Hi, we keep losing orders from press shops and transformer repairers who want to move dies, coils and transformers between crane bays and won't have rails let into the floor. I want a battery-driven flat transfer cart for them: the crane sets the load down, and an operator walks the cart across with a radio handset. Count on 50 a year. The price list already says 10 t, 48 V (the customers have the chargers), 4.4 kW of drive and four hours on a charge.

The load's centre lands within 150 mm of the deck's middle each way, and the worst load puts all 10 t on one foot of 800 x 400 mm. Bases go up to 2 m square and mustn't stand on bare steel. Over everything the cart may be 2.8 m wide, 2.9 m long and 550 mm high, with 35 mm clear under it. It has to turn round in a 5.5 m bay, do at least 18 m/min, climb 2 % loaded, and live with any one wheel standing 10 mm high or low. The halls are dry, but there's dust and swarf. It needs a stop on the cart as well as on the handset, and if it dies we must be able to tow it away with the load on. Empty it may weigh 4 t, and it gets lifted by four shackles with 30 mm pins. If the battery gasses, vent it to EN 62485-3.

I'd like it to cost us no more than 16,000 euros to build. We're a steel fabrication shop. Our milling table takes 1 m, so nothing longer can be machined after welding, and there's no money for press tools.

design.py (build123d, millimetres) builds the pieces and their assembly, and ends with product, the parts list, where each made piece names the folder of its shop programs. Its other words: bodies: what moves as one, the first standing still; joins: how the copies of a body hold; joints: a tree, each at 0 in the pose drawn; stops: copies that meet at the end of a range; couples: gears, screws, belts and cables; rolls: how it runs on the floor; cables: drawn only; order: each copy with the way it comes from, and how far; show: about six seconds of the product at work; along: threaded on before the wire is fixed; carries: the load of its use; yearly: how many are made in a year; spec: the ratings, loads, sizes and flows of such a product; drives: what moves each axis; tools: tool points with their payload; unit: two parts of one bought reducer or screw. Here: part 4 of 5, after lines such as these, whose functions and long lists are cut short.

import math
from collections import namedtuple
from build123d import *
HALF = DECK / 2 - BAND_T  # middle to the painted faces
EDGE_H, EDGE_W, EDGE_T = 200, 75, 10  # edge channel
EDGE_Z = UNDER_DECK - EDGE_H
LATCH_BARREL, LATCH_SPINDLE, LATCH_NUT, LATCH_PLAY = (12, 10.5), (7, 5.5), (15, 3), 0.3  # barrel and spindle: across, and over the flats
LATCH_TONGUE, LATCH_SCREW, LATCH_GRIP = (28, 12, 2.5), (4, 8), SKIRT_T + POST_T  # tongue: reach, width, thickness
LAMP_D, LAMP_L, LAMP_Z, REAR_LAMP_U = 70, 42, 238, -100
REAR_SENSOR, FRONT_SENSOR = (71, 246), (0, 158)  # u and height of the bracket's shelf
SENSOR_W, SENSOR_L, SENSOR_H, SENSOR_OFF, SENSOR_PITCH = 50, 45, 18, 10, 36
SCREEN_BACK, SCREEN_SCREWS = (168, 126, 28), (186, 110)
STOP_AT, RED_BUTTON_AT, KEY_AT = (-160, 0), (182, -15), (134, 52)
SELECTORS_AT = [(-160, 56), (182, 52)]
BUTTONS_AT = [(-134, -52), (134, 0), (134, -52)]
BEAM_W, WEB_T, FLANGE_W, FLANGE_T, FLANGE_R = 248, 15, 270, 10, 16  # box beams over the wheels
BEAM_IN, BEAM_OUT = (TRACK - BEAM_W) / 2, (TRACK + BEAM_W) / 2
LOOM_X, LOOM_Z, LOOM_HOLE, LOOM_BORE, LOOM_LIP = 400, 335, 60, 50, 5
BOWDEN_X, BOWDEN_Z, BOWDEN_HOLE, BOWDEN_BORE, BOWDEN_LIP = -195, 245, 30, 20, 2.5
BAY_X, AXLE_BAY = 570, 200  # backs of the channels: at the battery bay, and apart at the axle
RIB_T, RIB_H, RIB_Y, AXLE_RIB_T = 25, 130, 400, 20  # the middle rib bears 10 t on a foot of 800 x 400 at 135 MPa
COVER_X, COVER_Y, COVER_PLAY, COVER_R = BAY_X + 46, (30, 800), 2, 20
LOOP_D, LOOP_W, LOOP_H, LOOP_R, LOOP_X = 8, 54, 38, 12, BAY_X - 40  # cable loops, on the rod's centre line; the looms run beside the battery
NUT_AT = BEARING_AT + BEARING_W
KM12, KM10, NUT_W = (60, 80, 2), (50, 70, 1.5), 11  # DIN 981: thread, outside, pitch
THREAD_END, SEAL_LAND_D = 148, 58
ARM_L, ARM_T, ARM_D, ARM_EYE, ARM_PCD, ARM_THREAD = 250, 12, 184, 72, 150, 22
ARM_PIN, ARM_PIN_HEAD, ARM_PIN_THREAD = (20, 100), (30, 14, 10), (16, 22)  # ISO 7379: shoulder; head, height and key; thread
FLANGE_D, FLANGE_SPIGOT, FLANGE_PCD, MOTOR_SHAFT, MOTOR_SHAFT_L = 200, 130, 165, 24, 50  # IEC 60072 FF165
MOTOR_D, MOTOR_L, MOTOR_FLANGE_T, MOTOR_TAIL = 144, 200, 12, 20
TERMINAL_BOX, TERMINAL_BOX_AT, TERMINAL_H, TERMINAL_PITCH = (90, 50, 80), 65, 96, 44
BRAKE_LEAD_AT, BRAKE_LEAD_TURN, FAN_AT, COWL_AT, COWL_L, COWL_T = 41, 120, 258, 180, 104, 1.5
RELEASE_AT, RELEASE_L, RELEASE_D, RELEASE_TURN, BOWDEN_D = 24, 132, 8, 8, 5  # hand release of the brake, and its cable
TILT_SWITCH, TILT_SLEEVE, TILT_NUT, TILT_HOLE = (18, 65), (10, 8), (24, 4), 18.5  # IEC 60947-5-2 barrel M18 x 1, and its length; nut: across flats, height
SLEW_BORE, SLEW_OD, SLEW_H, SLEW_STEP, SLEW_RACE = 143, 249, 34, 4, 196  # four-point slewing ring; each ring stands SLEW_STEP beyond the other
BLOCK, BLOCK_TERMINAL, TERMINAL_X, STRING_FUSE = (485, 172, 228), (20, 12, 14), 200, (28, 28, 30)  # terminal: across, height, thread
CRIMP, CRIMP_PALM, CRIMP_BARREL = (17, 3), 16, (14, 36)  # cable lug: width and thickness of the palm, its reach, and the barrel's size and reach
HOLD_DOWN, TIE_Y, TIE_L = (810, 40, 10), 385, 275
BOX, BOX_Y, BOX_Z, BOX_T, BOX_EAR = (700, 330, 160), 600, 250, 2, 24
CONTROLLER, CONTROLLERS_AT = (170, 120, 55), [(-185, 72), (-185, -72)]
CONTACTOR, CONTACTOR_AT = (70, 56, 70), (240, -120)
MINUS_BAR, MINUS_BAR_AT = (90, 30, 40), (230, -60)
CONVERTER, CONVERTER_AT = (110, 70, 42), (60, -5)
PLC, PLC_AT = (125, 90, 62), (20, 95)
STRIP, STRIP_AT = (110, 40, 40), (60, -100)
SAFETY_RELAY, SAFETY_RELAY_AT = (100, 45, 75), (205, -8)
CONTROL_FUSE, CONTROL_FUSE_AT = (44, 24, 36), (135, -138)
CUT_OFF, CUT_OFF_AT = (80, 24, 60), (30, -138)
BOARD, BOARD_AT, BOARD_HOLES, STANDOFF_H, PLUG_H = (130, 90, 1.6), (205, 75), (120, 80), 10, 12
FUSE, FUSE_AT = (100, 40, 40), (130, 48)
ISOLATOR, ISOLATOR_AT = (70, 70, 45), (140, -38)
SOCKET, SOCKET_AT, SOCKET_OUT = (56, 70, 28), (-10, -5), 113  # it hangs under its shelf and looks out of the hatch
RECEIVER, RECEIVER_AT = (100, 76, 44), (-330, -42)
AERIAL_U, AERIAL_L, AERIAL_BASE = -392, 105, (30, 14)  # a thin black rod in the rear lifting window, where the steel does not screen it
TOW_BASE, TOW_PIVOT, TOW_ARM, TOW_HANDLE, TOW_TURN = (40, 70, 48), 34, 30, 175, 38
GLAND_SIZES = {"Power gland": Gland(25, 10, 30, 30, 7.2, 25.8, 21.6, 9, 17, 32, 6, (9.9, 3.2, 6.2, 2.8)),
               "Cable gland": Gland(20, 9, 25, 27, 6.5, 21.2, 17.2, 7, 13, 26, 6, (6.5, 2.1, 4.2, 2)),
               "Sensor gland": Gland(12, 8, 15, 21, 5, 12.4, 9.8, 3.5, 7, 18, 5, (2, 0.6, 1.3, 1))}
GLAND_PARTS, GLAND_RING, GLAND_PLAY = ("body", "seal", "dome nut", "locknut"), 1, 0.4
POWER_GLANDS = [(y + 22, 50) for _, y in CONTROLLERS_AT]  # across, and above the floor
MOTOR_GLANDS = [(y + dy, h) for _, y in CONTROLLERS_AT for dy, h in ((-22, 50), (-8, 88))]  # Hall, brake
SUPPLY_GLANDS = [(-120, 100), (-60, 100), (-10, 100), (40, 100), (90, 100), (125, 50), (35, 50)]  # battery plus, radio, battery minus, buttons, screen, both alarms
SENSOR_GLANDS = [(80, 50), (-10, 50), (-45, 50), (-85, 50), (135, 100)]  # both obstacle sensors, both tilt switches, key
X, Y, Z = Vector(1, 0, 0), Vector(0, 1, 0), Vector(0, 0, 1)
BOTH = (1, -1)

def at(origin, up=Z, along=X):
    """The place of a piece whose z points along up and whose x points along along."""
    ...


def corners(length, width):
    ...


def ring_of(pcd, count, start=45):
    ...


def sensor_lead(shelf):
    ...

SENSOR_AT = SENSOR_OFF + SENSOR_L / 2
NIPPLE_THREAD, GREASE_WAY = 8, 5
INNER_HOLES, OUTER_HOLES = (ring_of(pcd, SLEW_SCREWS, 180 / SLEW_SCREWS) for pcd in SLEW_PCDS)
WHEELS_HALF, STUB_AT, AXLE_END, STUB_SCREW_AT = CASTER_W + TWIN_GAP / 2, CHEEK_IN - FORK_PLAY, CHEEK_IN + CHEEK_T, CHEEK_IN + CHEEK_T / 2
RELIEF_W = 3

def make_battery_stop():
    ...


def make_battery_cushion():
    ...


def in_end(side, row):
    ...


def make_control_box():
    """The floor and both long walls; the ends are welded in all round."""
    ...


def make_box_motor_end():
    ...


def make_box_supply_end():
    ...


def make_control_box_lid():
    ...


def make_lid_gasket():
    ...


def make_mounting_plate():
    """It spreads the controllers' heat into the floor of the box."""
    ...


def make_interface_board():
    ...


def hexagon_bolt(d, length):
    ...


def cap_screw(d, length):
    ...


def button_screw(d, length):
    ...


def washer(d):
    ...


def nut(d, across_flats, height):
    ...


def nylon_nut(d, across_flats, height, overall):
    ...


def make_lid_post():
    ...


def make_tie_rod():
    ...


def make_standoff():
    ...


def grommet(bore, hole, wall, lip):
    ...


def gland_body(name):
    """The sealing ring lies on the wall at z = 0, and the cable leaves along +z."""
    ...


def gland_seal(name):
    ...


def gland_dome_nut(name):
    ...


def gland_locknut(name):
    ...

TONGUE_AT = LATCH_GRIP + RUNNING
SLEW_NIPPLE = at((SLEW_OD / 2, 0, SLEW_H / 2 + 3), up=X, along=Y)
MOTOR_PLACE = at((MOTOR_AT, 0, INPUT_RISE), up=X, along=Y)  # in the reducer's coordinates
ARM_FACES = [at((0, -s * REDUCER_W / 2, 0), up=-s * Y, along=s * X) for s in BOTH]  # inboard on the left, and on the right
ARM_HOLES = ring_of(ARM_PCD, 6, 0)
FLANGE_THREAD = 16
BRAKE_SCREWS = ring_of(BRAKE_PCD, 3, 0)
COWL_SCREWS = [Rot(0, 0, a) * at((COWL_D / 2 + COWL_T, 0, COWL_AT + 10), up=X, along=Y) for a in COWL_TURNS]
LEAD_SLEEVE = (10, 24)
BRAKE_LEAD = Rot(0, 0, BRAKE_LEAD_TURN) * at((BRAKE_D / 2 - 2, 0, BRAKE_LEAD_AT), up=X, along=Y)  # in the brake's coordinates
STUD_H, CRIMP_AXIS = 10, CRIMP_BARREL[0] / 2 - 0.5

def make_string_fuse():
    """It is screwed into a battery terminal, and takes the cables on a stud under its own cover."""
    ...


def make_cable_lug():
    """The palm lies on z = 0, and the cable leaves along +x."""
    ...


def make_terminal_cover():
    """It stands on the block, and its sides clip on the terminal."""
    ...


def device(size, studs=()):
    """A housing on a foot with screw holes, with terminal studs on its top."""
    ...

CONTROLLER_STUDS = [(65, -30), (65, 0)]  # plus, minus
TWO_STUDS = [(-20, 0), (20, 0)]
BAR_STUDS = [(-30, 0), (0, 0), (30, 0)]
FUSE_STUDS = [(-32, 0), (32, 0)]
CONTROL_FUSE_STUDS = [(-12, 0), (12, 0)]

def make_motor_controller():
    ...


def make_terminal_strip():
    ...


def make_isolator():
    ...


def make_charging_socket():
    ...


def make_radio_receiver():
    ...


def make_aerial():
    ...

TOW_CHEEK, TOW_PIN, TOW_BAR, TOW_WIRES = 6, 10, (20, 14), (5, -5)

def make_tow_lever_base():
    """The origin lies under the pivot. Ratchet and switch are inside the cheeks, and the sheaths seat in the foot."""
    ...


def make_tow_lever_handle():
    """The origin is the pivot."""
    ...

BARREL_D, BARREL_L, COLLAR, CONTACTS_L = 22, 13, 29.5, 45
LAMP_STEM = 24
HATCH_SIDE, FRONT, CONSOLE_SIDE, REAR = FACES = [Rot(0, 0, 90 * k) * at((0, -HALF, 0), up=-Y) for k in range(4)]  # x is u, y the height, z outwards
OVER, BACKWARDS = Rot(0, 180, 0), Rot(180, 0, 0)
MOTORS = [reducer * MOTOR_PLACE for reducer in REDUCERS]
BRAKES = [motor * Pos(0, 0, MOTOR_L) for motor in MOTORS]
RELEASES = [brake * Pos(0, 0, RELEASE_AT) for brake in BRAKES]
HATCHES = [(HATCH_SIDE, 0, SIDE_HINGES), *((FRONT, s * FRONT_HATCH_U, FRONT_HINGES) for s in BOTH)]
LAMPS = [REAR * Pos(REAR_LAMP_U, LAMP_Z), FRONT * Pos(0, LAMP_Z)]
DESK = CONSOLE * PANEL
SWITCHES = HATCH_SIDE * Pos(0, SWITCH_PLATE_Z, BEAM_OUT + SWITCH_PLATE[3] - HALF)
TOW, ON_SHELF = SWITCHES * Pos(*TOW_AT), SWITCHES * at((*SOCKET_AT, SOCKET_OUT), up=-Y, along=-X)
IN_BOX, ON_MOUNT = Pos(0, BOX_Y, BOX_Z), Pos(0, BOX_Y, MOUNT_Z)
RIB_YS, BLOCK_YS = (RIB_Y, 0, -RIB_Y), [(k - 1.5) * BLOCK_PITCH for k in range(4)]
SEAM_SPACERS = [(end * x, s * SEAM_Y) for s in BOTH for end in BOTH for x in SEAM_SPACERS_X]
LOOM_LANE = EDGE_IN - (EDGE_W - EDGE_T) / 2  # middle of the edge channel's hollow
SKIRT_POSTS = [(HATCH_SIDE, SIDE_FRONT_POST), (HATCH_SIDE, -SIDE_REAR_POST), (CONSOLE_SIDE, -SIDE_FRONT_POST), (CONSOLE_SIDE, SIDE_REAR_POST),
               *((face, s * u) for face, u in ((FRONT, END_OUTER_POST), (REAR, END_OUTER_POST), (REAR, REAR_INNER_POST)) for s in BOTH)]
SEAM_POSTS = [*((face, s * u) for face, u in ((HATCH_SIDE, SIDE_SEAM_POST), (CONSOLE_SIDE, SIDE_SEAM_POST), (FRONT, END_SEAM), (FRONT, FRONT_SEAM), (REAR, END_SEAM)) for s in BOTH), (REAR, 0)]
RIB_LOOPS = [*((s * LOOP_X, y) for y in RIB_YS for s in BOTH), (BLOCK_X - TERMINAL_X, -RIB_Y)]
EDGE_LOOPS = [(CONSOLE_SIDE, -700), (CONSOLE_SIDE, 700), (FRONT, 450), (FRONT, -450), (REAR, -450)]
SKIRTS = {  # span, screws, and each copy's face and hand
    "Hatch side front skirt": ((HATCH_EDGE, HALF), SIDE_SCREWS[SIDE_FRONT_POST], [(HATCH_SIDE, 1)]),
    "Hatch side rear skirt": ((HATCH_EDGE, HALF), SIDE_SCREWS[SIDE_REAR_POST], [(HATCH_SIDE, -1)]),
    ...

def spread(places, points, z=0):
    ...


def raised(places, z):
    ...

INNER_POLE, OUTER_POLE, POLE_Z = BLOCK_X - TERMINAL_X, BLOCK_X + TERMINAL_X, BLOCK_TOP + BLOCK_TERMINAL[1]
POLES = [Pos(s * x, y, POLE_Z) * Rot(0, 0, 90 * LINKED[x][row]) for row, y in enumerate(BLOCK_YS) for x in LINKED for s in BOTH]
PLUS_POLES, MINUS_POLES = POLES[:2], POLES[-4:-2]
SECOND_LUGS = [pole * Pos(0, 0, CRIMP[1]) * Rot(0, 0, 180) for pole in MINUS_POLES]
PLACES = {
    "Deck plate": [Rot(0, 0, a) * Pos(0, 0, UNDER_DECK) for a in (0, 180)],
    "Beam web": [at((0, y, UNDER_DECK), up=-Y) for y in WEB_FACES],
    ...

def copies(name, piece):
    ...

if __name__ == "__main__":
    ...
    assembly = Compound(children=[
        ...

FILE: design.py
        *copies("Battery stop", make_battery_stop()),  # Battery stop
        *copies("Battery cushion", make_battery_cushion()),  # Battery cushion
        *copies("String fuse", make_string_fuse()),  # String fuse
        *copies("Cable lug", make_cable_lug()),  # Cable lug
        *copies("Terminal washer", washer(8)),  # Terminal washer
        *copies("Terminal bolt", hexagon_bolt(8, 16)),  # Terminal bolt
        *copies("Minus bolt", hexagon_bolt(8, 20)),  # Minus bolt
        *copies("Terminal cover", make_terminal_cover()),  # Terminal cover
        *copies("Tie rod", make_tie_rod()),  # Tie rod
        *copies("Tie foot nut", nut(10, 16, 8.4)),  # Tie foot nut
        *copies("Tie nut", nylon_nut(10, 16, 8.4, 11.4)),  # Tie nut
        *copies("Tray bolt", hexagon_bolt(10, 20)),  # Tray bolt
        *copies("Control box", make_control_box()),  # Control box
        *copies("Box motor end", make_box_motor_end()),  # Box motor end
        *copies("Box supply end", make_box_supply_end()),  # Box supply end
        *copies("Lid post", make_lid_post()),  # Lid post
        *copies("Mounting plate", make_mounting_plate()),  # Mounting plate
        *copies("Box screw", cap_screw(6, 16)),  # Box screw
        *copies("Control box lid", make_control_box_lid()),  # Control box lid
        *copies("Lid gasket", make_lid_gasket()),  # Lid gasket
        *copies("Lid screw", button_screw(4, 8)),  # Lid screw
        *copies("Power gland body", gland_body("Power gland")),  # Power gland body
        *copies("Power gland seal", gland_seal("Power gland")),  # Power gland seal
        *copies("Power gland dome nut", gland_dome_nut("Power gland")),  # Power gland dome nut
        *copies("Power gland locknut", gland_locknut("Power gland")),  # Power gland locknut
        *copies("Cable gland body", gland_body("Cable gland")),  # Cable gland body
        *copies("Cable gland seal", gland_seal("Cable gland")),  # Cable gland seal
        *copies("Cable gland dome nut", gland_dome_nut("Cable gland")),  # Cable gland dome nut
        *copies("Cable gland locknut", gland_locknut("Cable gland")),  # Cable gland locknut
        *copies("Sensor gland body", gland_body("Sensor gland")),  # Sensor gland body
        *copies("Sensor gland seal", gland_seal("Sensor gland")),  # Sensor gland seal
        *copies("Sensor gland dome nut", gland_dome_nut("Sensor gland")),  # Sensor gland dome nut
        *copies("Sensor gland locknut", gland_locknut("Sensor gland")),  # Sensor gland locknut
        *copies("Motor controller", make_motor_controller()),  # Motor controller
        *copies("Main contactor", device(CONTACTOR, TWO_STUDS)),  # Main contactor
        *copies("Minus bar", device(MINUS_BAR, BAR_STUDS)),  # Minus bar
        *copies("Converter", device(CONVERTER)),  # Converter
        *copies("PLC", device(PLC)),  # PLC
        *copies("Safety relay", device(SAFETY_RELAY)),  # Safety relay
        *copies("Control fuse", device(CONTROL_FUSE, CONTROL_FUSE_STUDS)),  # Control fuse
        *copies("Undervoltage relay", device(CUT_OFF)),  # Undervoltage relay
        *copies("Terminal strip", make_terminal_strip()),  # Terminal strip
        *copies("Device screw", cap_screw(5, 10)),  # Device screw
        *copies("Standoff", make_standoff()),  # Standoff
        *copies("Interface board", make_interface_board()),  # Interface board
        *copies("Board screw", cap_screw(3, 6)),  # Board screw
        *copies("Main fuse", device(FUSE, FUSE_STUDS)),  # Main fuse
        *copies("Isolator", make_isolator()),  # Isolator
        *copies("Charging socket", make_charging_socket()),  # Charging socket
        *copies("Radio receiver", make_radio_receiver()),  # Radio receiver
        *copies("Aerial", make_aerial()),  # Aerial
        *copies("Tow lever base", make_tow_lever_base()),  # Tow lever base
        *copies("Tow lever handle", make_tow_lever_handle()),  # Tow lever handle
        *copies("Switchgear screw", cap_screw(5, 10)),  # Switchgear screw
        *copies("Beam grommet", grommet(LOOM_BORE, LOOM_HOLE, WEB_T, LOOM_LIP)),  # Beam grommet
        *copies("Release grommet", grommet(BOWDEN_BORE, BOWDEN_HOLE, WEB_T, BOWDEN_LIP)),  # Release grommet
    ])


# ---------------------------------------------------------------- Cables

def spot(place, x=0, y=0, z=0):
    return (place * Pos(x, y, z)).position


def listed(vector):
    return [round(v, 3) + 0.0 for v in vector]


def cable(d, finish, *corners_, bend=3.3, ends=("frame", "frame")):
    """A cable on the frame along a line of corners, each rounded to so many diameters."""
    line = [Vector(p) for p in corners_]
    ways = [(b - a).normalized() for a, b in zip(line, line[1:])]
    through = [(ends[0], line[0], ways[0])]
    for corner, a, b in zip(line[1:], ways, ways[1:]):
        back = max(bend * d * math.tan(math.radians(a.get_angle(b)) / 2), d / 2)
        through += [("frame", corner - a * back, a), ("frame", corner + b * back, b)]
    through.append((ends[1], line[-1], ways[-1]))
    return {"d": d, "finish": finish, "through": [[body, listed(p), listed(way)] for body, p, way in through]}


RED, BLACK, ORANGE, GREY = "red rubber", "black rubber", "orange rubber", "grey rubber"
MAIN, TAP, PHASES, SIGNAL, LEAD = 12, 9, 15, 7, 4  # 35 mm2, 16 mm2, 3 x 10 mm2, screened multicore, thin lead
ON_FUSE, LOW_LANE, HIGH_LANE = POLE_Z + STRING_FUSE[2] - 10, 326, 341  # two layers pass each loop
LANES = (LOOP_X - 15, LOOP_X, LOOP_X + 15)  # side by side through a loop
POWER_WAYS, MOTOR_WAYS, SUPPLY_WAYS = ([spot(IN_BOX * gland) for gland in in_end(*end)] for end in ((-1, POWER_GLANDS), (-1, MOTOR_GLANDS), (1, SUPPLY_GLANDS + SENSOR_GLANDS)))
BOARD_TERMINALS = {"supply": (-45, -38), "stop chain": (-23, -38), "plc": (12.5, -38), "left brake": (-42, 38), "right brake": (-22, 38), "contactor": (-2, 38), "rear alarm": (18, 38), "front alarm": (38, 38)}
WIRE_WAY = BOX_Z + 135  # under the lid
LYING = EDGE_Z + EDGE_T + 8  # on the edge channel's lower flange


def on_device(size, place, x=0, y=0, rise=0):
    return spot(ON_MOUNT, place[0] + x, place[1] + y, size[2] + rise)


def on_board(terminal):
    return spot(PLACES["Interface board"][0], *BOARD_TERMINALS[terminal], BOARD[2] + PLUG_H)


def on_plc(number):
    return on_device(PLC, PLC_AT, 52 - 15 * (number % 8), 35 if number < 8 else -35)


def on_strip(number):
    return on_device(STRIP, STRIP_AT, 42 - 24 * number, 0)


def on_relay(number):
    return on_device(SAFETY_RELAY, SAFETY_RELAY_AT, 40 - 18 * number, 0)


def on_cut_off(terminal):
    return on_device(CUT_OFF, CUT_OFF_AT, 30 - 20 * ("in", "key", "minus", "out").index(terminal), 0)


def at_height(point, z):
    return Vector(point.X, point.Y, z)


def hop(d, finish, a, b, z=WIRE_WAY):
    return cable(d, finish, a, at_height(a, z), at_height(b, z), b)


def out_of_box(terminal, gland, z=WIRE_WAY):
    """From a terminal up under the lid, and down in line with a gland."""
    inside = gland - X * math.copysign(55, gland.X)
    if z - gland.Z < 50:
        return [terminal, at_height(terminal, gland.Z), inside]
    return [terminal, at_height(terminal, z), at_height(inside, z), inside]


def through_beam(side, dx, dz, inner=770):
    """The point before the inner grommet, and the x and z at which the cable passes both."""
    return Vector(LOOM_X + dx, side * inner, LOOM_Z + dz)


def across(point, y):
    return Vector(point.X, y, point.Z)


def mouth(lug):
    return spot(lug, CRIMP_BARREL[1], 0, CRIMP_AXIS)


def battery_links():
    first, last = BLOCK_YS[0], BLOCK_YS[-1]
    links = [(mouth(POLES[k]), mouth(POLES[k + 4])) for k in (2, 3, 4, 5, 10, 11)]
    links.append([(s * (INNER_POLE - STRING_FUSE[0] / 2), first, ON_FUSE) for s in BOTH])
    a, b = (mouth(pole) for pole in MINUS_POLES)
    links.append((a, across(a, last - 80), across(b, last - 80), b))
    return [cable(MAIN, BLACK, *link) for link in links]


def battery_cables():
    fuse_out, fuse_in = (spot(SWITCHES, FUSE_AT[0] + x, FUSE_AT[1], FUSE[2] + STUD_H + MAIN / 2) for x, _ in FUSE_STUDS)
    switch_in, switch_out = (spot(SWITCHES, ISOLATOR_AT[0] + s * ISOLATOR[0] / 2, ISOLATOR_AT[1], 26) for s in (-1, 1))
    charge_minus, charge_plus = (spot(ON_SHELF, s * 13, SOCKET[1] / 2, SOCKET[2] / 2 + 2) for s in BOTH)
    to_fuse, to_box, to_socket = (through_beam(-1, dx, dz, 740) for dx, dz in ((-12, -12), (12, -12), (12, 12)))
    plus_gland, _, minus_gland = SUPPLY_WAYS[:3]
    live, switched = (on_device(CONTACTOR, CONTACTOR_AT, x, 0, STUD_H + MAIN / 2) for x, _ in reversed(TWO_STUDS))
    tap_out, tap_in = (on_device(CONTROL_FUSE, CONTROL_FUSE_AT, x, 0, STUD_H) for x, _ in CONTROL_FUSE_STUDS)
    bar = [on_device(MINUS_BAR, MINUS_BAR_AT, x, 0, STUD_H + MAIN / 2) for x, _ in BAR_STUDS]
    feeds = [[on_device(CONTROLLER, place, *stud, STUD_H + MAIN / 2) for stud in CONTROLLER_STUDS] for place in reversed(CONTROLLERS_AT)]
    plus = Vector(INNER_POLE, BLOCK_YS[0] - STRING_FUSE[1] / 2, ON_FUSE)
    to_charger, to_bar = (mouth(lug) for lug in SECOND_LUGS)
    rise, outside = charge_plus.Y + 42, across(to_socket, fuse_in.Y)
    return [
        cable(MAIN, RED, plus, across(plus, -500), to_fuse, across(to_fuse, fuse_in.Y), fuse_in + X * 110, fuse_in),
        cable(MAIN, RED, fuse_out, fuse_out - X * 45, switch_in - X * 52, switch_in),
        cable(MAIN, RED, switch_out, switch_out + X * 130, across(to_box, fuse_in.Y - 2 * MAIN), to_box, (LANES[0], -520, LOW_LANE), (LANES[0], plus_gland.Y, LOW_LANE), plus_gland + X * 55, plus_gland - X * 25,
              live + X * 20, live),
        cable(MAIN, BLACK, to_bar, (to_bar.X, TIE_Y - 19, to_bar.Z + 4), (LANES[2], TIE_Y - 19, HIGH_LANE), (LANES[2], minus_gland.Y, HIGH_LANE), minus_gland + X * 55, minus_gland - X * 40,
              bar[2] + Y * 15 + X * 15, bar[2]),
        cable(MAIN, RED, fuse_out, fuse_out - X * 15 + Z * 4, (charge_plus.X, rise, fuse_out.Z + 22), across(charge_plus, rise), charge_plus),
        cable(MAIN, BLACK, to_charger, (to_charger.X, TIE_Y - 35, to_charger.Z + 4), (LANES[2], TIE_Y - 35, HIGH_LANE), (LANES[2], -520, HIGH_LANE), to_socket,
              outside, (charge_minus.X, rise, outside.Z), across(charge_minus, rise), charge_minus),
        *(cable(MAIN, RED, switched, switched + Vector(-60, 20 * k, 0), plus_stud + X * 70 + Z * 10, plus_stud + X * 20, plus_stud) for k, (plus_stud, _) in enumerate(feeds)),
        *(cable(MAIN, BLACK, stud, stud - X * 50 + Z * 14, minus + X * 45, minus) for stud, (_, minus) in zip(bar, feeds)),
        cable(TAP, RED, live, live + Vector(-25, -20, 0), tap_in + Vector(45, 0, 25), tap_in + Z * TAP / 2),
        hop(LEAD, RED, tap_out, on_cut_off("in"), WIRE_WAY - 30),
        hop(LEAD, RED, on_cut_off("out"), on_device(CONVERTER, CONVERTER_AT, 40, -22), WIRE_WAY - 30),
        hop(LEAD, BLACK, bar[0], on_cut_off("minus"), WIRE_WAY - 24),
        hop(LEAD, BLACK, bar[1], on_device(CONVERTER, CONVERTER_AT, 40, 0), WIRE_WAY - 10),
    ]


def hatch_cables():
    """The receiver's cable also takes the interlocks of the charging socket and the tow lever to the box."""
    u, v = RECEIVER_AT
    radio, hole, gland = spot(SWITCHES, u, v + RECEIVER[1] / 2, 20), through_beam(-1, -12, 12, 740), SUPPLY_WAYS[1]
    interlock, side, switch = spot(ON_SHELF, SOCKET[0] / 2, 22, 20), spot(SWITCHES, u + RECEIVER[0] / 2, v, 20), spot(TOW, TOW_ARM / 2 - TOW_BASE[1] / 2, TOW_BASE[0] / 2 - 3, 15)
    foot, coax = spot(PLACES["Aerial"][0], AERIAL_BASE[0] / 2, 0, 7), spot(SWITCHES, u, v + 20, RECEIVER[2])
    return [
        cable(SIGNAL, GREY, *out_of_box(on_strip(0), gland), gland + X * 55, (LANES[1], gland.Y, LOW_LANE), (LANES[1], -520, LOW_LANE), (hole.X + 40, hole.Y + 70, hole.Z), hole,
              across(hole, radio.Y - 10), (radio.X, radio.Y, hole.Z + 15), radio),
        cable(LEAD, GREY, interlock, interlock - X * 40, side + X * 60, side),
        cable(LEAD, GREY, switch, (radio.X + 25, switch.Y, switch.Z), (radio.X + 25, switch.Y, radio.Z)),
        cable(3, BLACK, foot, (coax.X, foot.Y, foot.Z), across(coax, coax.Y - 30), coax),
    ]


def motor_cables():
    """The left motor lies under the box's glands; the right one's cables cross the bay in the loops."""
    runs = []
    for k, (motor, brake, power, brake_terminal) in enumerate(zip(MOTORS, BRAKES, POWER_WAYS, ("left brake", "right brake"))):
        hall, coil_gland = MOTOR_WAYS[2 * k:2 * k + 2]
        ends = [spot(motor, s * TERMINAL_PITCH / 2, TERMINAL_H, TERMINAL_BOX_AT + TERMINAL_BOX[2] / 2 + 15) for s in BOTH]
        coil, outside = (spot(brake * BRAKE_LEAD, z=out) for out in (LEAD_SLEEVE[1], 100))
        face = CONTROLLERS_AT[k][0] - CONTROLLER[0] / 2
        for gland, end, d, finish, lane, swing in ((power, ends[0], PHASES, ORANGE, -LANES[1], 75), (hall, ends[1], SIGNAL, GREY, -LANES[0], 45)):
            crossing = [(lane, gland.Y, gland.Z), (lane, RIB_Y + 25, LOW_LANE), (lane, -RIB_Y - 40, LOW_LANE), (end.X + swing, -560, LOW_LANE - d), end + X * swing]
            runs.append(cable(d, finish, (face, gland.Y, gland.Z), *(crossing if k else [gland - X * 55, end + X * 30]), end))
        way = [(-LANES[2], coil_gland.Y, coil_gland.Z), (-LANES[2], outside.Y, coil_gland.Z)] if k else [coil_gland - X * 70]
        runs.append(cable(SIGNAL, BLACK, *out_of_box(on_board(brake_terminal), coil_gland, WIRE_WAY + 8), coil_gland - X * 30, *way, outside, coil))
    return runs


def release_cables():
    """Bowden cables from the tow lever through the right beam, and round the terminal boxes to the brakes' levers."""
    runs, lane, back = [], -LANES[2] - 1, -BAY_X - 45
    for hand, lever, v in zip(("left", "right"), RELEASES, TOW_WIRES):
        handle, eye = spot(TOW, TOW_ARM, v, TOW_PIVOT - TOW_BAR[1] / 2), spot(lever, 0, RELEASE_L)
        if hand == "left":
            way = [across(handle, -520), (lane, -520, 265), (lane, -RIB_Y - 30, LOW_LANE - 4), (lane, RIB_Y + 20, LOW_LANE - 4), (lane - 10, 490, 300), (back, 570, eye.Z)]
        else:
            way = [across(handle, -545), (back, -545, eye.Z - 10)]
        runs.append(cable(BOWDEN_D, BLACK, handle, *way, (back, eye.Y, eye.Z), eye, bend=10, ends=("tow lever", f"{hand} release")))
    return runs


def control_cables():
    supply = on_device(CONVERTER, CONVERTER_AT, 40, 22)
    runs = [hop(LEAD, RED, supply, on_board("supply"), WIRE_WAY - 20), hop(LEAD, RED, on_device(CONVERTER, CONVERTER_AT, -40, 22), on_plc(15)),
            hop(SIGNAL, GREY, on_plc(9), on_board("plc")), hop(SIGNAL, GREY, on_strip(3), on_plc(11)),
            hop(LEAD, GREY, on_strip(2), on_relay(0), WIRE_WAY - 12), hop(LEAD, GREY, on_relay(1), on_board("stop chain"), WIRE_WAY - 12), hop(LEAD, GREY, on_relay(2), on_device(CONTACTOR, CONTACTOR_AT, 20, 20)),
            *(hop(LEAD, GREY, on_relay(n), on_device(CONTROLLER, place, 65, 50), WIRE_WAY + 4 * n) for n, place in zip((3, 4), CONTROLLERS_AT)),
            hop(LEAD, BLACK, on_board("contactor"), on_device(CONTACTOR, CONTACTOR_AT, 0, 20), WIRE_WAY - 6),
            *(hop(SIGNAL, GREY, on_plc(n), on_device(CONTROLLER, place, 65, 35)) for n, place in zip((7, 14), CONTROLLERS_AT))]
    blocks = [STOP_AT, SELECTORS_AT[0], BUTTONS_AT[0], BUTTONS_AT[2], BUTTONS_AT[1], SELECTORS_AT[1], RED_BUTTON_AT]
    back = -CONTACTS_L
    for a, b in zip(blocks, blocks[1:]):
        runs.append(cable(3, BLACK, *(spot(DESK, x, y + dy, z) for (x, y), dy, z in ((a, 6, back), (a, 6, back - 14), (b, -6, back - 14), (b, -6, back)))))
    for terminal, gland, lane, slot, (x, y, z) in ((on_plc(8), SUPPLY_WAYS[4], 405, (-7, 3), (0, 30, -SCREEN_BACK[2])), (on_strip(1), SUPPLY_WAYS[3], 420, (7, 14), (*STOP_AT, back)),
                                                   (on_cut_off("key"), SUPPLY_WAYS[11], 400, (-12, 14), (*KEY_AT, back))):
        hole, rear = through_beam(1, *slot, 790), spot(DESK, x, y, z - 43)
        runs.append(cable(SIGNAL, GREY, *out_of_box(terminal, gland), (lane, gland.Y, gland.Z), hole, across(hole, rear.Y), at_height(rear, hole.Z), rear, spot(DESK, x, y, z)))
    return runs


def end_cables():
    """To the lamps and sensors: through the left beam, then along the edge channel's lower flange."""
    runs, inward = [], -110
    for k, (face, shelf, lamp, hand, alarm) in enumerate(zip((REAR, FRONT), (REAR_SENSOR, FRONT_SENSOR), LAMPS, (-1, 1), ("rear alarm", "front alarm"))):
        u, z = sensor_lead(shelf)
        lamp_u = REAR_LAMP_U * (1 - k)
        tails = ([spot(face, lamp_u, LAMP_Z, inward), spot(lamp, z=-LAMP_STEM)], [spot(face, u, z, inward), spot(face, u, z, SENSOR_AT), spot(face, shelf[0] - SENSOR_W / 2, z, SENSOR_AT)])
        for n, (terminal, d, tail, leaves) in enumerate(zip((on_board(alarm), on_plc(2 + k)), (SIGNAL, LEAD), tails, (lamp_u, u))):
            gland, lane = SUPPLY_WAYS[5 + k + 2 * n], LOOM_LANE + 14 * n - 7
            hole = through_beam(1, 10 * (2 * k + n) - 15, -10, 795)
            runs.append(cable(d, BLACK, *out_of_box(terminal, gland, WIRE_WAY - 15), (404 + 11 * (2 * k + n), gland.Y, gland.Z), hole, across(hole, BEAM_OUT + 40), (hole.X, lane, LYING), (hand * lane, lane, LYING),
                              spot(face, leaves + hand * 70, LYING, lane - HALF), spot(face, leaves + hand * 70, LYING, inward), *tail))
    return runs

def tilt_cables():
    """They lie beside the front lamp's cable, and rise from the front channel to the bolster."""
    runs = []
    for k, switch in enumerate(PLACES["Tilt switch"]):
        gland, lane, tail = SUPPLY_WAYS[9 + k], LOOM_LANE - 14 + 28 * k, spot(switch, z=TILT_SWITCH[1] + TILT_SLEEVE[1])
        hole = through_beam(1, 6 + 10 * k, 2, 795)
        runs.append(cable(LEAD, BLACK, *out_of_box(on_plc(12 + k), gland, WIRE_WAY + 14), (448 + 11 * k, gland.Y, gland.Z), hole, across(hole, BEAM_OUT + 40), (hole.X, lane, LYING), (lane, lane, LYING),
                          (lane, tail.Y, LYING), (lane, tail.Y, tail.Z), tail))
    return runs


# ---------------------------------------------------------------- The product

def names(piece, *numbers):
    return [f"{piece}-{n}" for n in numbers or range(1, len(PLACES[piece]) + 1)]


def share(piece, k, parts=2):
    """The numbers of a piece's copies that belong to the k-th of so many like units."""
    each = len(PLACES[piece]) // parts
    return range(k * each + 1, (k + 1) * each + 1)


def unit(pieces, k, parts=2):
    return [name for piece in pieces for name in names(piece, *share(piece, k, parts))]


def made(material, finish, *pieces, **more):
    return {piece: {"folder": piece.lower().replace(" ", "_").replace("-", "_"), "material": material, "finish": finish, **more} for piece in pieces}


def bought(name, material, finish, grams, *threads):
    return {"bought": name, "material": material, "finish": finish, "grams": grams, **({"threads": list(threads)} if threads else {})}


def standard(size, *pieces, **more):
    return {piece: {"bought": size, **more} for piece in pieces}


def thread(male, d, pitch, start, end):
    return {"male": male, "d": d, "pitch": pitch, "from": listed(start), "to": listed(end)}


def tapped(d, pitch, places, depth):
    return [thread(False, d, pitch, spot(place), spot(place, z=-depth)) for place in places]


def on_axis(male, d, pitch, start, end):
    return thread(male, d, pitch, Z * start, Z * end)


def bought_gland(name):
    g = GLAND_SIZES[name]
    sold_as, nylon = f"cable gland M{g.d} x 1.5, cable {g.thinnest} to {g.cable} mm, nylon, IP68", ("PA6", "light grey plastic")
    threads = [on_axis(True, g.d, 1.5, GLAND_RING, GLAND_RING - g.thread)], [], [], [on_axis(False, g.d, 1.5, -BOX_T, -BOX_T - g.nut)]
    return {f"{name} {part}": bought(sold_as, *(("rubber", "black rubber") if part == "seal" else nylon), grams, *own) for part, grams, own in zip(GLAND_PARTS, g.grams, threads)}


STEEL, STRONG_STEEL, SHAFT_STEEL, SHEET_STEEL, BEARING_STEEL = "mild steel S235", "steel S355", "alloy steel 42CrMo4", "steel DC01", "bearing steel 100Cr6"
PAINT, YELLOW, BLUE, BARE, BEIGE = "#e07e06 paint", "#ffc41e paint", "#24557c paint", "#7f807c steel", "#e2dbc0 plastic"
CHASSIS, DARK, HEADS = "#26262a paint", "#4a4d52 paint", "#f0a648 paint"
MOTOR = "brushless DC motor 48 V 2.2 kW 1500 rpm 14 N m, flange FF165, with Hall sensors as its encoder and a winding thermistor"
REDUCER = "helical-bevel gear reducer 70:1, 2000 N m, shaft mounted, 55 mm hollow shaft, IEC 90 input"
BRAKE = "spring-applied brake 16 N m, 24 V 30 W, bore 20, 128 x 48.4, with hand release"
WHEEL_BEARING, CASTER_BEARING = "spherical roller bearing 22212, 60 x 110 x 28", "ball bearing 6210 2RS, 50 x 90 x 20"
SLEWING_RING = "four-point ball slewing ring 143 x 249 x 34, sealed, greasable, static tilting moment 12 kN m"
TOW_LEVER = "ratchet hand lever for two Bowden cables, with interlock switch"
HINGE = "torque hinge 60 x 40, stainless, 1.8 N m, for M4"
QUARTER_TURN = "miniature quarter-turn latch M12 x 1, knurled knob, grip 11, with spring detents, stainless"
BARREL = on_axis(True, BARREL_D, 1.5, -0.5, -BARREL_L)
PANEL_NUT = bought("hex lock nut M22x1.5, 27 across flats, 5 high", "PA6", "black plastic", 3, on_axis(False, BARREL_D, 1.5, 0, 5))
NIPPLE = bought("cone-head grease nipple M6 x 1, 7 across flats", "zinc steel", "zinc steel", 3, on_axis(True, 6, 1, 0, -5.5))

PIECES = {
    **made(STEEL, PAINT, "Deck plate", "Lifting lug", "Side hatch channel", "Front channel", "Edge channel", "Corner post", "Skirt post", "Seam post", "Side sill", "Front sill", *SKIRTS,
           "Side hatch", "Front hatch", "Seam spacer"),
    **made(STEEL, CHASSIS, "Beam web", "Beam flange", "Belly diaphragm", "End diaphragm", "Outrigger", "Bay rib", "Axle rib", "Cover ledge", "Bolster", "Pivot boss", "Rocker stop", "Wheel pad",
           "Torque anchor", "Ledge gusset", "Drip gutter", "Switch plate", "Socket shelf", "Box bearer", "Cable loop"),
    **made(STRONG_STEEL, PAINT, "Service cover"),
    **made(STRONG_STEEL, CHASSIS, "Bay channel", "Axle channel"),
    **made(STEEL, YELLOW, "Deck rim", "Towing eye"),
    **made(STEEL, "#b4b6b6 steel", "End border", "Border filler", "Front border", "Front border filler", "Side border"),
    **made(STEEL, BARE, "Band", "Band filler"),
    **made("phenolic laminate", BEIGE, "Overlay sheet", "Overlay strip", "Overlay strip end"),
    **made("aluminium 5052-H32", "#b4754a paint", "Data plate"),
    **made("aluminium 5052-H32", "#4d4a5c paint", "Direction plate"),
    **made("stainless steel 304", "stainless steel", "Sensor bracket"),
    **made(SHEET_STEEL, BLUE, "Console tub", "Console cheek", "Console bezel"),
    **made(SHEET_STEEL, "light grey paint", "Control box", "Box motor end", "Box supply end", "Control box lid"),
    **made("foam", "black rubber", "Lid gasket", "Battery cushion"),  # closed-cell EPDM sponge, drawn at its free thickness
    **made("aluminium 5052-H32", "aluminium", "Mounting plate"),
    **made("FR4", "green", "Interface board"),
    **made(STEEL, DARK, "Battery tray", "Battery stop", "Hold-down bar", "Rocker web", "Rocker rib", "Rocker top flange", "Rocker bottom flange", "Rocker seat", "Rocker hub",
           "Caster plate", "Fork crown", "Fork cheek", "Blind cap", "Seal cap"),
    **made(STEEL, "zinc steel", "Keeper plate", "Shaft end plate"),
    **made("steel C45", "blackened steel", "Wheel spacer", "Axle spacer", "Bearing spacer"),
    **made("cast steel", DARK, "Drive wheel core", "Caster wheel core"),
    **made("rubber PU", "#5a4a3c rubber", "Drive tread", "Caster tread"),  # 93 Shore A, cured on the blasted and primed core
    **made("ductile iron", DARK, "Bearing housing"),
    **made("phosphor bronze", "bronze", "Rocker bush"),
    **made(SHAFT_STEEL, "blackened steel", "Rocker pin"),
    **made(SHAFT_STEEL, "blackened steel", "Wheel shaft", threads=[on_axis(True, KM12[0], KM12[2], NUT_AT + 2, THREAD_END)]),
    **made(SHAFT_STEEL, "blackened steel", "Caster axle", threads=[on_axis(True, KM10[0], KM10[2], WHEELS_HALF + RELIEF_W / 2, STUB_AT)]),

    # Screws that go into tapped holes of the frame, the running gear and the gear motors are set with medium thread lock, but for those of hatches and covers.
    **standard("ISO7380 M6x10", "Skirt screw", "Hatch screw", finish=HEADS),
    **standard("ISO7380 M6x12", "Bezel screw"),
    **standard("ISO7380 M4x6", "Screen screw", finish="stainless steel"),  # screen and sensors have metal inserts
    **standard("ISO7380 M4x8", "Hinge frame screw", "Sensor screw", "Lid screw", "Cowl screw", "Hatch latch screw", finish="stainless steel"),
    **standard("ISO7380 M4x12", "Hinge hatch screw", "Bracket screw", finish="stainless steel"),
    **standard("ISO10511 M4", "Hinge nut", "Bracket nut", finish="stainless steel"),
    **standard("STANDOFF M4x6", "Lid post"),
    **standard("ISO4017 M8x16", "Terminal bolt"),
    **standard("ISO4017 M8x20", "Minus bolt"),
    **standard("ISO7089 M8", "Terminal washer"),
    **standard("ISO10642 M8x20", "Cover screw"),
    **standard("ISO4017 M8x30", "Cap bolt"),
    **standard("ISO4017 M10x20", "Keeper bolt", "Tray bolt"),
    **standard(f"ROD M10x{TIE_L}", "Tie rod"),
    **standard("ISO4032 M10", "Tie foot nut"),
    **standard("ISO7040 M10", "Tie nut"),
    **standard("RIVET 3x4", "Rivet", finish="aluminium"),
    **standard("ISO4017 M12x30", "Torque arm bolt"),
    **standard("ISO4017 M16x40", "Shaft end bolt"),
    **standard("ISO4017 M16x50", "Foot bolt"),
    **standard("ISO7089 M16", "Foot washer"),
    **standard("ISO4762 M16x45", "Caster screw"),
    **standard("ISO4762 M10x50", "Axle screw"),
    **standard("ISO4762 M10x35", "Outer ring screw", "Inner ring screw"),
    **standard("ISO4762 M10x25", "Motor screw"),
    **standard("ISO4762 M6x60", "Brake screw"),
    **standard("ISO4762 M6x16", "Box screw"),
    **standard("ISO4762 M5x10", "Device screw", "Switchgear screw"),
    **standard("ISO4762 M3x6", "Board screw"),
    "Standoff": bought("male-female hexagon standoff M3 x 10 + 5, 5.5 across flats, brass", "brass", "brass", 2, on_axis(True, 3, 0.5, 0, -5), on_axis(False, 3, 0.5, STANDOFF_H, STANDOFF_H - 7)),
    "Hinge frame leaf": bought(HINGE, "stainless steel 304", "stainless steel", 48),
    "Hinge hatch leaf": bought(HINGE, "stainless steel 304", "stainless steel", 34),
    "Hatch latch body": bought(QUARTER_TURN, "stainless steel 304", HEADS, 8, on_axis(True, LATCH_BARREL[0], 1, 0, -LATCH_GRIP)),
    "Hatch latch knob": bought(QUARTER_TURN, "stainless steel 304", HEADS, 15, on_axis(False, LATCH_SCREW[0], 0.7, -TONGUE_AT - LATCH_TONGUE[2], LATCH_SCREW[1] + 1 - TONGUE_AT - LATCH_TONGUE[2])),
    "Hatch latch tongue": bought(QUARTER_TURN, "stainless steel 304", "stainless steel", 7),
    "Hatch latch nut": bought("hex lock nut M12x1, 15 across flats, 3 high, serrated", "stainless steel 304", "stainless steel", 2, on_axis(False, LATCH_BARREL[0], 1, 0, LATCH_NUT[1])),

    "Wheel key": bought("parallel key DIN6885 A 20 x 12 x 110, steel C45", "steel C45", "bright steel", 200),
    "Shaft key": bought("parallel key DIN6885 A 16 x 10 x 160, steel C45", "steel C45", "bright steel", 196),
    "Motor key": bought("parallel key DIN6885 A 8 x 7 x 40, steel C45", "steel C45", "bright steel", 17),
    "Brake key": bought("parallel key DIN6885 A 6 x 6 x 14, steel C45", "steel C45", "bright steel", 3.6),
    "Wheel seal": bought("rotary shaft seal 80 x 100 x 10, type A, nbr", "rubber", "black rubber", 55),
    "Cap seal": bought("rotary shaft seal 58 x 72 x 8, type A, nbr", "rubber", "black rubber", 28),
    "Wheel bearing inner ring": bought(WHEEL_BEARING, BEARING_STEEL, "ground steel", 350),
    "Wheel bearing outer ring": bought(WHEEL_BEARING, BEARING_STEEL, "ground steel", 800),
    "Caster bearing inner ring": bought(CASTER_BEARING, BEARING_STEEL, "ground steel", 150),
    "Caster bearing outer ring": bought(CASTER_BEARING, BEARING_STEEL, "ground steel", 310),
    "Slewing ring inner": bought(SLEWING_RING, SHAFT_STEEL, "ground steel", 2900, *tapped(10, 1.5, [Pos(*hole) * BACKWARDS for hole in INNER_HOLES], SLEW_H - SLEW_STEP)),
    "Slewing ring outer": bought(SLEWING_RING, SHAFT_STEEL, "ground steel", 3900, *tapped(6, 1, [SLEW_NIPPLE], NIPPLE_THREAD)),
    "Shaft lock nut": bought("bearing lock nut KM12, M60x2, self-locking", "steel C45", "blackened steel", 170, on_axis(False, KM12[0], KM12[2], 0, NUT_W)),
    "Axle lock nut": bought("bearing lock nut KM10, M50x1.5, self-locking", "steel C45", "blackened steel", 140, on_axis(False, KM10[0], KM10[2], 0, NUT_W)),
    "Circlip": bought("shaft circlip DIN 471 60 x 2, groove 57 x 2.15", "spring steel", "blackened steel", 13),
    "Cap nipple": NIPPLE,
    "Rocker nipple": NIPPLE,
    "Swivel nipple": NIPPLE,
    "Reducer case": bought(REDUCER, "cast iron", "#3d6a8c paint", 56000, *tapped(10, 1.5, spread([MOTOR_PLACE], ring_of(FLANGE_PCD, 4)), FLANGE_THREAD), *tapped(12, 1.75, spread(ARM_FACES, ARM_HOLES), ARM_THREAD)),
    "Reducer output": bought(REDUCER, "steel C45", "bright steel", 14400),
    "Reducer input": bought(REDUCER, "steel C45", "bright steel", 1400),
    "Torque arm": bought("torque arm 250 with rubber bush, bore 20, for the 2000 N m gear unit", "ductile iron", "#3d6a8c paint", 3900),
    "Torque arm screw": bought("shoulder screw 20 x 100, M16, ISO 7379, 12.9, thread lock", SHAFT_STEEL, "blackened steel", 346, on_axis(True, ARM_PIN_THREAD[0], 2, -ARM_PIN[1], -ARM_PIN[1] - ARM_PIN_THREAD[1])),
    "Motor stator": bought(MOTOR, "cast iron", "#3d6a8c paint", 16000, *tapped(6, 1, spread([Pos()], BRAKE_SCREWS, MOTOR_L), 15), *tapped(4, 0.7, raised(COWL_SCREWS, -COWL_T), 8)),
    "Motor rotor": bought(MOTOR, "steel C45", "bright steel", 4500),
    "Brake coil body": bought(BRAKE, STEEL, "zinc steel", 1718),
    "Brake pressure plate": bought(BRAKE, STEEL, "nitrided grey steel", 626),
    "Brake release lever": bought(BRAKE, STEEL, "zinc steel", 130),
    "Brake disc": bought(BRAKE, "steel hub, aluminium disc with linings", "black linings", 255),
    "Motor fan": bought("motor fan impeller 144, bore 20", "PA6-GF30", "black plastic", 50),
    "Fan cowl": bought("motor fan cowl 159, pressed steel", "steel DC01", "#3d6a8c paint", 750),

    "Battery block": bought("sealed lead-acid traction battery 12 V 150 Ah, 485 x 172 x 240, with handles", "ABS", "#2f8a4c plastic", 46000, *tapped(8, 1.25, [Pos(s * TERMINAL_X, 0, BLOCK[2] + BLOCK_TERMINAL[1]) for s in BOTH], BLOCK_TERMINAL[2])),
    "String fuse": bought("battery terminal fuse 100 A 58 V DC, with M8 stud and insulating cover", "PBT-GF30", "red plastic", 60, on_axis(True, 8, 1.25, 0, -STUD_H)),
    "Cable lug": bought("crimp cable lug 35 mm2 for M8, tinned copper", "copper", "tin", 18),
    "Terminal cover": bought("insulating clip for a 20 mm battery terminal", "PVC", "black plastic", 20),
    "Control fuse": bought("fuse 10 A 80 V DC, in a covered holder with two studs", "PBT-GF30", "black plastic", 50),
    "Undervoltage relay": bought("battery undervoltage relay 48 V 1 W, contact 10 A 60 V DC, drops out after 30 s under 44 V and stays off", "PC-ABS", "grey plastic", 130),
    "Main fuse": bought("fuse 160 A 80 V DC, bolted, in a covered holder", "PBT-GF30", "black plastic", 200),
    "Isolator": bought("battery isolator switch 48 V 275 A", "PBT-GF30", "red plastic", 300),
    "Charging socket": bought("battery charging connector 48 V 175 A, keyed, with interlock contact", "PC", "blue plastic", 180),
    "Radio receiver": bought("industrial radio remote receiver 2.4 GHz, 24 V 3 W, with two stop relays and aerial socket", "ABS", "black plastic", 450),
    "Aerial": bought("rod aerial 2.4 GHz on a magnet foot, with coaxial lead", "ABS", "black plastic", 45),
    "Tow lever base": bought(TOW_LEVER, STEEL, "zinc steel", 420),
    "Tow lever handle": bought(TOW_LEVER, STEEL, "red plastic", 380),
    "Motor controller": bought("brushless motor controller 48 V, 55 A rated, 110 A peak, with precharge, undervoltage cut-off and safe torque off", "aluminium A380", "aluminium", 1800),
    "Main contactor": bought("DC contactor 48 V 200 A, coil 24 V 10 W, with mirror contact", "PBT-GF30", "black plastic", 750),
    "Minus bar": bought("insulated busbar 250 A, three M8 studs", "PBT-GF30", "black plastic", 250),
    "Converter": bought("DC-DC converter 48 V to 24 V, 200 W, fused", "aluminium 6063-T6", "aluminium", 600),
    "PLC": bought("programmable controller 24 V 8 W, 24 inputs, 16 outputs, 2 analogue outputs, RS-485", "PC-ABS", "grey plastic", 420),
    "Safety relay": bought("safety relay 24 V 3 W, two channels, monitored reset, force-guided contacts 6 A DC", "PC-ABS", "yellow plastic", 240),
    "Terminal strip": bought("terminal strip, 16 ways, 2.5 mm2, on a mounting foot", "PA6", "grey plastic", 150),
    "Touch screen": bought("touch screen panel 7 inch, 24 V 8 W", "PC-ABS", "#b9bcc2 plastic", 700, *tapped(4, 0.7, [Pos(x, y) * BACKWARDS for x, y in corners(*SCREEN_SCREWS)], 6)),
    "Emergency stop button": bought("emergency stop button 22 mm, 40 mm head, twist release, 2 NC", "PA6", "red plastic", 55, BARREL),
    "Halt button": bought("industrial push button 22 mm, momentary, raised, red", "PA6", "red plastic", 35, BARREL),
    "Push button": bought("industrial push button 22 mm, momentary, raised, white", "PA6", "#ded8c8 plastic", 35, BARREL),
    "Selector switch": bought("panel selector switch 22 mm, 2 positions, maintained", "PA6", "#77787c plastic", 40, BARREL),
    "Key switch": bought("panel key switch 22 mm, 2 positions, maintained", "zinc", "chrome", 70, BARREL),
    "Alarm lamp": bought("sound and light alarm 24 V 3 W, LED, red, 70 mm, with plug", "PC", "#c41e28 plastic", 110, on_axis(True, BARREL_D, 1.5, -0.5, -LAMP_STEM + 8)),
    "Lamp nut": PANEL_NUT,
    "Button nut": PANEL_NUT,
    "Obstacle sensor": bought("photoelectric obstacle sensor 24 V 1 W, range 0.3 to 3 m", "PBT-GF30", "black plastic", 70, *tapped(4, 0.7, [at((s * SENSOR_PITCH / 2, 0, 0), up=Y) for s in BOTH], 7)),
    "Tilt switch": bought("inductive proximity switch M18 x 1, flush, range 8 mm, PNP normally open, 24 V 0.3 W, with lead and plug", "brass", "nickel", 70, on_axis(True, TILT_SWITCH[0], 1, 0, TILT_SWITCH[1])),
    "Tilt switch nut": bought("hex lock nut M18x1, 24 across flats, 4 high, serrated", "brass", "nickel", 8, on_axis(False, TILT_SWITCH[0], 1, 0, TILT_NUT[1])),
    **{piece: entry for name in GLAND_SIZES for piece, entry in bought_gland(name).items()},
    "Lead grommet": bought("rubber grommet for an 8 mm hole, 8 x 5, 3 mm panel", "rubber", "black rubber", 0.5),
    "Beam grommet": bought("rubber grommet for a 60 mm hole, 60 x 50, 15 mm panel", "rubber", "black rubber", 40),
    "Release grommet": bought("rubber grommet for a 30 mm hole, 30 x 20, 15 mm panel", "rubber", "black rubber", 15),
}

HANDS, TWIN_NAMES, HATCH_NAMES = ("left", "right"), [f"{hand} caster wheel {n}" for hand in ("left", "right") for n in (1, 2)], ("side hatch", "left front hatch", "right front hatch")
HATCH_PANELS = [*names("Side hatch"), *names("Front hatch")]
WHEEL_PIECES = ["Wheel shaft", "Wheel key", "Drive wheel core", "Drive tread", "Wheel spacer", "Wheel bearing inner ring", "Shaft lock nut", "Circlip", "Shaft key", "Reducer output", "Shaft end plate", "Shaft end bolt"]
ROTOR_PIECES = ["Motor rotor", "Motor key", "Reducer input", "Brake key", "Brake disc", "Motor fan"]
FORK_PIECES = ["Fork crown", "Fork cheek", "Slewing ring inner", "Inner ring screw", "Caster axle", "Axle lock nut", "Axle screw", "Axle spacer", "Bearing spacer", "Caster bearing inner ring"]
ROCKER_PLATES = ["Rocker rib", "Rocker top flange", "Rocker bottom flange", "Rocker seat"]
ROCKER_PIECES = ["Rocker web", *ROCKER_PLATES, "Rocker hub", "Rocker bush", "Rocker nipple", "Caster plate", "Caster screw", "Slewing ring outer", "Outer ring screw", "Swivel nipple"]

BODIES = {
    "frame": names("Deck plate"),
    **{f"{hand} wheel": unit(WHEEL_PIECES, k) for k, hand in enumerate(HANDS)},
    **{f"{hand} rotor": unit(ROTOR_PIECES, k) for k, hand in enumerate(HANDS)},
    **{f"{hand} release": unit(["Brake release lever"], k) for k, hand in enumerate(HANDS)},
    "tow lever": names("Tow lever handle"),
    "rocker": unit(ROCKER_PIECES, 0, 1),
    **{f"{hand} caster": unit(FORK_PIECES, k) for k, hand in enumerate(HANDS)},
    **{twin: unit(["Caster wheel core", "Caster tread", "Caster bearing outer ring"], k, 4) for k, twin in enumerate(TWIN_NAMES)},
    **{name: [HATCH_PANELS[k], *unit(["Hinge hatch leaf", "Hinge hatch screw", "Hinge nut"], k, 3)] for k, name in enumerate(HATCH_NAMES)},
    "side hatch latch": unit(["Hatch latch knob", "Hatch latch tongue", "Hatch latch screw"], 0, 1),
    **{f"{name} screw": names("Hatch screw", n) for n, name in enumerate(HATCH_NAMES[1:], 1)},
}
BODIES["side hatch"] += names("Hatch latch body") + names("Hatch latch nut")


def every(how, first, second):
    return [[a, b, how] for a in first for b in second]


def matched(how, piece, other):
    """Each copy of a piece with the copy of the other that belongs to the same unit."""
    first, second = names(piece), names(other)
    return [[a, second[k * len(second) // len(first)], how] for k, a in enumerate(first)]


CHANNELS = [*names("Side hatch channel"), *names("Front channel"), *names("Edge channel")]  # in the order of FACES
INNER_WEBS, OUTER_WEBS = names("Beam web", 1, 3), names("Beam web", 2, 4)


def channel_of(face):
    return next(name for name, other in zip(CHANNELS, FACES) if other is face)


def block_under(place):
    return min(zip(names("Battery block"), PLACES["Battery block"]), key=lambda entry: (entry[1].position - place.position).length)[0]


def side_welds(k):
    """MAG fillet welds along one side of the frame."""
    deck, flange, webs = names("Deck plate", k + 1), names("Beam flange", k + 1), unit(["Beam web"], k)
    arms, side = unit(["Lifting lug", "Outrigger"], k), [CHANNELS[2 - 2 * k]]
    return [*every("weld", webs, deck + flange), *every("weld", unit(["Belly diaphragm", "End diaphragm"], k), webs), *every("weld", arms, webs[1:] + side),
            *every("weld", names("Bay channel") + names("Axle channel") + names("Bolster"), webs[:1] + deck), *every("weld", side + CHANNELS[1::2] + unit(["Rocker stop", "Side border", "Front border", "Cover ledge"], k), deck),
            *every("weld", side, CHANNELS[1::2]), *every("weld", webs, CHANNELS[1::2]), *every("weld", names("End border") + names("Front border filler"), deck),
            *every("weld", names("Bay rib", 2), deck), *every("weld", names("Drip gutter", k + 1), unit(["Ledge gusset"], 2 * k, 4))]


def ledge_welds(k):
    """A ledge and its gussets on the middle rib or a beam's inner web, and its ends on the bay channels."""
    ledge, gussets, root = names("Cover ledge", k + 1), unit(["Ledge gusset"], k, 4), [INNER_WEBS[k // 2]] if k % 2 else names("Bay rib", 2)
    return [*every("weld", ledge, root + names("Bay channel")), *every("weld", gussets, root + ledge)]


SPACER_BEDS = [f"{'Service cover' if abs(x) < COVER_X else 'Deck plate'}-{1 + (y < 0)}" for x, y in SEAM_SPACERS]


def spacers_on(beds):
    return [n for n, bed in enumerate(SPACER_BEDS, 1) if bed in beds]


# Seams under the overlay and between rim and border are chamfered and dressed flush; chamfers and beads are left out
# The cover ledges are welded from below, at their ends, and on top into a chamfer of the deck plate; their gussets on both sides, with throats of 5, which bear 90 MPa under a foot with 2.5 t.
# The seam spacers are welded at their ends, and the battery stops on their outer side.
# Wheel pads, pivot bosses and the rocker's hub are finished before welding: the pads are welded on one jig beam, bosses and hub on mandrels, and the fork cheeks on a gauge bar.
# The rib of each torque arm's fork is drilled and reamed after welding, from a jig that is located in the anchor's seat.
# The wheels' spherical bearings, the torque arms' rubber bushes and the rocker pin's play take up what is left.
JOINS = [
    *every("weld", names("Deck plate", 1) + names("Border filler"), names("Deck plate", 2)), *side_welds(0), *side_welds(1), *(join for k in range(4) for join in ledge_welds(k)),
    *([spacer, bed, "weld"] for spacer, bed in zip(names("Seam spacer"), SPACER_BEDS)),
    *every("weld", names("Bay rib"), names("Bay channel")), *every("weld", names("Axle rib") + names("Torque anchor"), names("Axle channel")),
    *matched("weld", "Pivot boss", "Bolster"), *matched("weld", "Wheel pad", "Beam flange"),
    *every("weld", names("Switch plate"), OUTER_WEBS[1:] + names("Socket shelf")), *every("weld", names("Battery stop"), names("Battery tray")), *every("weld", names("Box bearer"), INNER_WEBS[:1]),
    *([post, channel_of(face), "weld"] for piece, posts in (("Skirt post", SKIRT_POSTS), ("Seam post", SEAM_POSTS)) for post, (face, _) in zip(names(piece), posts)),
    *([post, channel, "weld"] for post, channel in zip(names("Corner post"), CHANNELS)),
    *every("weld", names("Side sill"), names("Seam post", 1, 2)), *every("weld", names("Front sill", 1), names("Seam post", 5, 7)), *every("weld", names("Front sill", 2), names("Seam post", 6, 8)),
    *([loop, rib, "weld"] for loop, rib in zip(names("Cable loop"), [*names("Bay rib", *(RIB_YS.index(y) + 1 for _, y in RIB_LOOPS)), *(channel_of(face) for face, _ in EDGE_LOOPS)])),
    *([rim, deck, "weld"] for rim, deck in zip(names("Deck rim"), names("Deck plate", 2, 1, 1, 2))),
    *([band, channel, "weld"] for piece in ("Band", "Band filler") for band, channel in zip(names(piece), CHANNELS)),
    *([eye, channel, "weld"] for eye, channel in zip(names("Towing eye"), CHANNELS[1::2])),
    *every("weld", names("Console tub") + names("Console bezel"), names("Console cheek")), *every("weld", names("Console tub"), names("Console bezel")),  # TIG
    *every("weld", names("Box motor end") + names("Box supply end"), names("Control box")),  # TIG, tight all round
    *every("press", names("Lid post", 1, 2), names("Box supply end")), *every("press", names("Lid post", 3, 4), names("Box motor end")),  # clinched: the sheet flows into a groove of the post, which is left out
    *matched("glue", "Lid gasket", "Control box lid"), *([cushion, backing, "glue"] for cushion, backing in zip(names("Battery cushion"), names("Battery stop") + names("Hold-down bar") + 3 * names("Battery tray"))),
    *every("magnet", names("Aerial"), CHANNELS[:1]),
    *([cover, block_under(place), "clamp"] for cover, place in zip(names("Terminal cover"), PLACES["Terminal cover"])),
    *every("weld", unit(["Rocker hub", *ROCKER_PLATES], 0, 1), names("Rocker web")), *every("weld", names("Rocker seat") + names("Rocker rib", 1, 4), names("Rocker bottom flange")),
    *every("weld", names("Rocker rib", 2, 3), names("Rocker seat", 1)), *every("weld", names("Rocker rib", 5, 6), names("Rocker seat", 2)),
    *matched("weld", "Fork cheek", "Fork crown"),
    *matched("rests", "Overlay sheet", "Deck plate"), *matched("rests", "Overlay sheet", "Service cover"),
    *every("rests", names("Overlay strip") + names("Overlay strip end"), names("Deck plate") + names("Service cover")),
    *([plate_, skirt_, "glue"] for plate_, skirt_ in zip(names("Direction plate"), names("Hatch side front skirt") + names("Console side front skirt"))),
    *(join for pair in (("Drive tread", "Drive wheel core"), ("Caster tread", "Caster wheel core")) for join in matched("overmould", *pair)),
    *(join for pair in (("Drive wheel core", "Wheel shaft"), ("Wheel bearing inner ring", "Wheel shaft"), ("Wheel seal", "Bearing housing"), ("Cap seal", "Seal cap"), ("Motor fan", "Motor rotor"),
                        ("Rocker bush", "Rocker hub"), ("Caster bearing outer ring", "Caster wheel core")) for join in matched("press", *pair)),
    *matched("snap", "Circlip", "Wheel shaft"),
]


def axis_of(place, axis=Z):
    return listed(spot(place, *axis) - spot(place))


def put(piece, travel, numbers=(), way=Z, own=True, together=()):
    """Steps that bring copies in along their own axis way (or the cart's), with the other parts of the same bought unit."""
    steps = {}
    for n in numbers or share(piece, 0, 1):
        side = axis_of(PLACES[piece][n - 1], way) if own else listed(way)
        steps.setdefault(tuple(side), {"put": [], "from": side, "travel": travel})["put"] += [f"{p}-{n}" for p in (piece, *together)]
    return list(steps.values())


def singly(piece, travel, **how):
    return [step for n in share(piece, 0, 1) for step in put(piece, travel, [n], **how)]


def from_below(*pieces):
    """The frame is welded upside down."""
    return [step for piece in pieces for step in put(piece, 450, way=-Z, own=False)]


def group(name, steps, *path):
    return [{"group": name, "steps": steps}, {"put": [f"@{name}"], "path": [listed(move) for move in path]}]


def drive_wheel_steps(k):
    one, outer, inner = [k + 1], [2 * k + 1], [2 * k + 2]
    steps = [*put("Wheel shaft", 100, one), *put("Wheel key", 30, one), *group(f"{HANDS[k]} tyred wheel", [*put("Drive wheel core", 200, one), {"put": names("Drive tread", *one), "in_place": "poured"}], Y * BOTH[k] * 260),
             *put("Wheel spacer", 100, one)]
    for end, way, keeper, cap, travel in ((outer, BOTH[k], "Shaft lock nut", "Blind cap", 100), (inner, -BOTH[k], "Circlip", "Seal cap", 320)):
        steps += group(f"housing {end[0]}", [*put("Bearing housing", 100, end), *put("Wheel seal", 30, end, -Z)], Y * way * travel)
        steps += [*put("Wheel bearing inner ring", travel, end, together=["Wheel bearing outer ring"]), *put(keeper, travel, one), *put(cap, travel, one)]
    return [*steps, *put("Cap seal", 260, one, -Z), *put("Cap bolt", 40, share("Cap bolt", k)), *put("Cap nipple", 20, outer + inner), *put("Shaft key", 30, one)]


def gear_motor_steps(k):
    one = [k + 1]
    motor = [*put("Motor stator", 300, one, together=["Motor rotor"]), *put("Motor key", 20, one), *put("Brake key", 20, one),
             *put("Brake disc", 90, one, together=["Brake pressure plate", "Brake coil body", "Brake release lever"]), *put("Brake screw", 70, share("Brake screw", k)), *put("Motor fan", 30, one)]
    return [*put("Reducer case", 300, one, together=["Reducer output", "Reducer input"]), *put("Torque arm", 40, one), *put("Torque arm bolt", 40, share("Torque arm bolt", k)),
            *group(f"{HANDS[k]} brake motor", motor, X * 70), *put("Motor screw", 300, share("Motor screw", k)), *put("Fan cowl", 120, one), *put("Cowl screw", 15, share("Cowl screw", k))]


def drive_steps(k):
    """Wheel and gear motor are built on the bench, and go in as one."""
    one = [k + 1]
    steps = [*drive_wheel_steps(k), *group(f"{HANDS[k]} gear motor", gear_motor_steps(k), -Y * BOTH[k] * 240), *put("Shaft end plate", 30, one), *put("Shaft end bolt", 50, one)]
    return [*group(f"{HANDS[k]} drive unit", steps, -Z * 450), *put("Foot washer", 30, share("Foot washer", k)), *put("Foot bolt", 60, share("Foot bolt", k)), *put("Torque arm screw", 150, one)]


def caster_steps(k):
    """The wheels are stacked on their axle and locked on the bench, and the set goes up into the fork's slots."""
    one, wheels = [k + 1], put("Caster axle", 300, [k + 1])
    for n in reversed(share("Caster wheel core", k)):
        rings = dict(together=["Caster bearing inner ring"])
        wheels += group(f"twin {n}", [*put("Caster wheel core", 100, [n]), {"put": names("Caster tread", n), "in_place": "poured"}, *put("Caster bearing outer ring", 30, [2 * n], -Z, **rings),
                                      *put("Bearing spacer", 90, [n]), *put("Caster bearing outer ring", 30, [2 * n - 1], **rings)], -Y * 250)
        wheels += put("Axle lock nut" if n % 2 else "Axle spacer", 150, one)
    return [*put("Caster plate", 50, one, -Z), *put("Caster screw", 60, share("Caster screw", k)), *put("Slewing ring outer", 50, one, -Z, together=["Slewing ring inner"]),
            *put("Outer ring screw", 50, share("Outer ring screw", k)), *put("Swivel nipple", 20, one),
            *group(f"{HANDS[k]} fork", [*put("Fork crown", 50, one), *put("Fork cheek", 200, share("Fork cheek", k), -Y)], -Z * 50), *put("Inner ring screw", 50, share("Inner ring screw", k)),
            *group(f"{HANDS[k]} caster wheels", wheels, -Z * 170), *put("Axle screw", 60, share("Axle screw", k))]


def hatch_steps(k):
    steps = [{"put": [HATCH_PANELS[k]]}, *put("Hinge hatch leaf", 20, share("Hinge hatch leaf", k, 3), together=["Hinge frame leaf"]), *put("Hinge hatch screw", 15, share("Hinge hatch screw", k, 3)),
             *put("Hinge nut", 15, share("Hinge nut", k, 3))]
    if HATCH_PANELS[k] in names("Side hatch"):
        steps += [*put("Hatch latch body", 30, together=["Hatch latch knob"]), *put("Hatch latch nut", 20)]
    return group(f"hinged {HATCH_NAMES[k]}", steps, Vector(axis_of(HATCHES[k][0])) * 40)


def end_skirt_steps(piece, lamp=0, sensor=0):
    steps = put(piece, 20)
    if lamp:
        steps += [*put("Alarm lamp", 40, [lamp]), *put("Lamp nut", 40, [lamp])]
    if sensor:
        screws = share("Sensor screw", sensor - 1)
        steps += [*put("Lead grommet", 15, [sensor]), *put("Sensor bracket", 30, [sensor]), *put("Bracket screw", 15, screws), *put("Bracket nut", 15, screws),
                  *put("Obstacle sensor", 30, [sensor], -Y), *put("Sensor screw", 15, screws)]
    return steps, Vector(axis_of(SKIRTS[piece][2][0][0])) * 60


OUT_OF_DESK = Vector(axis_of(DESK))
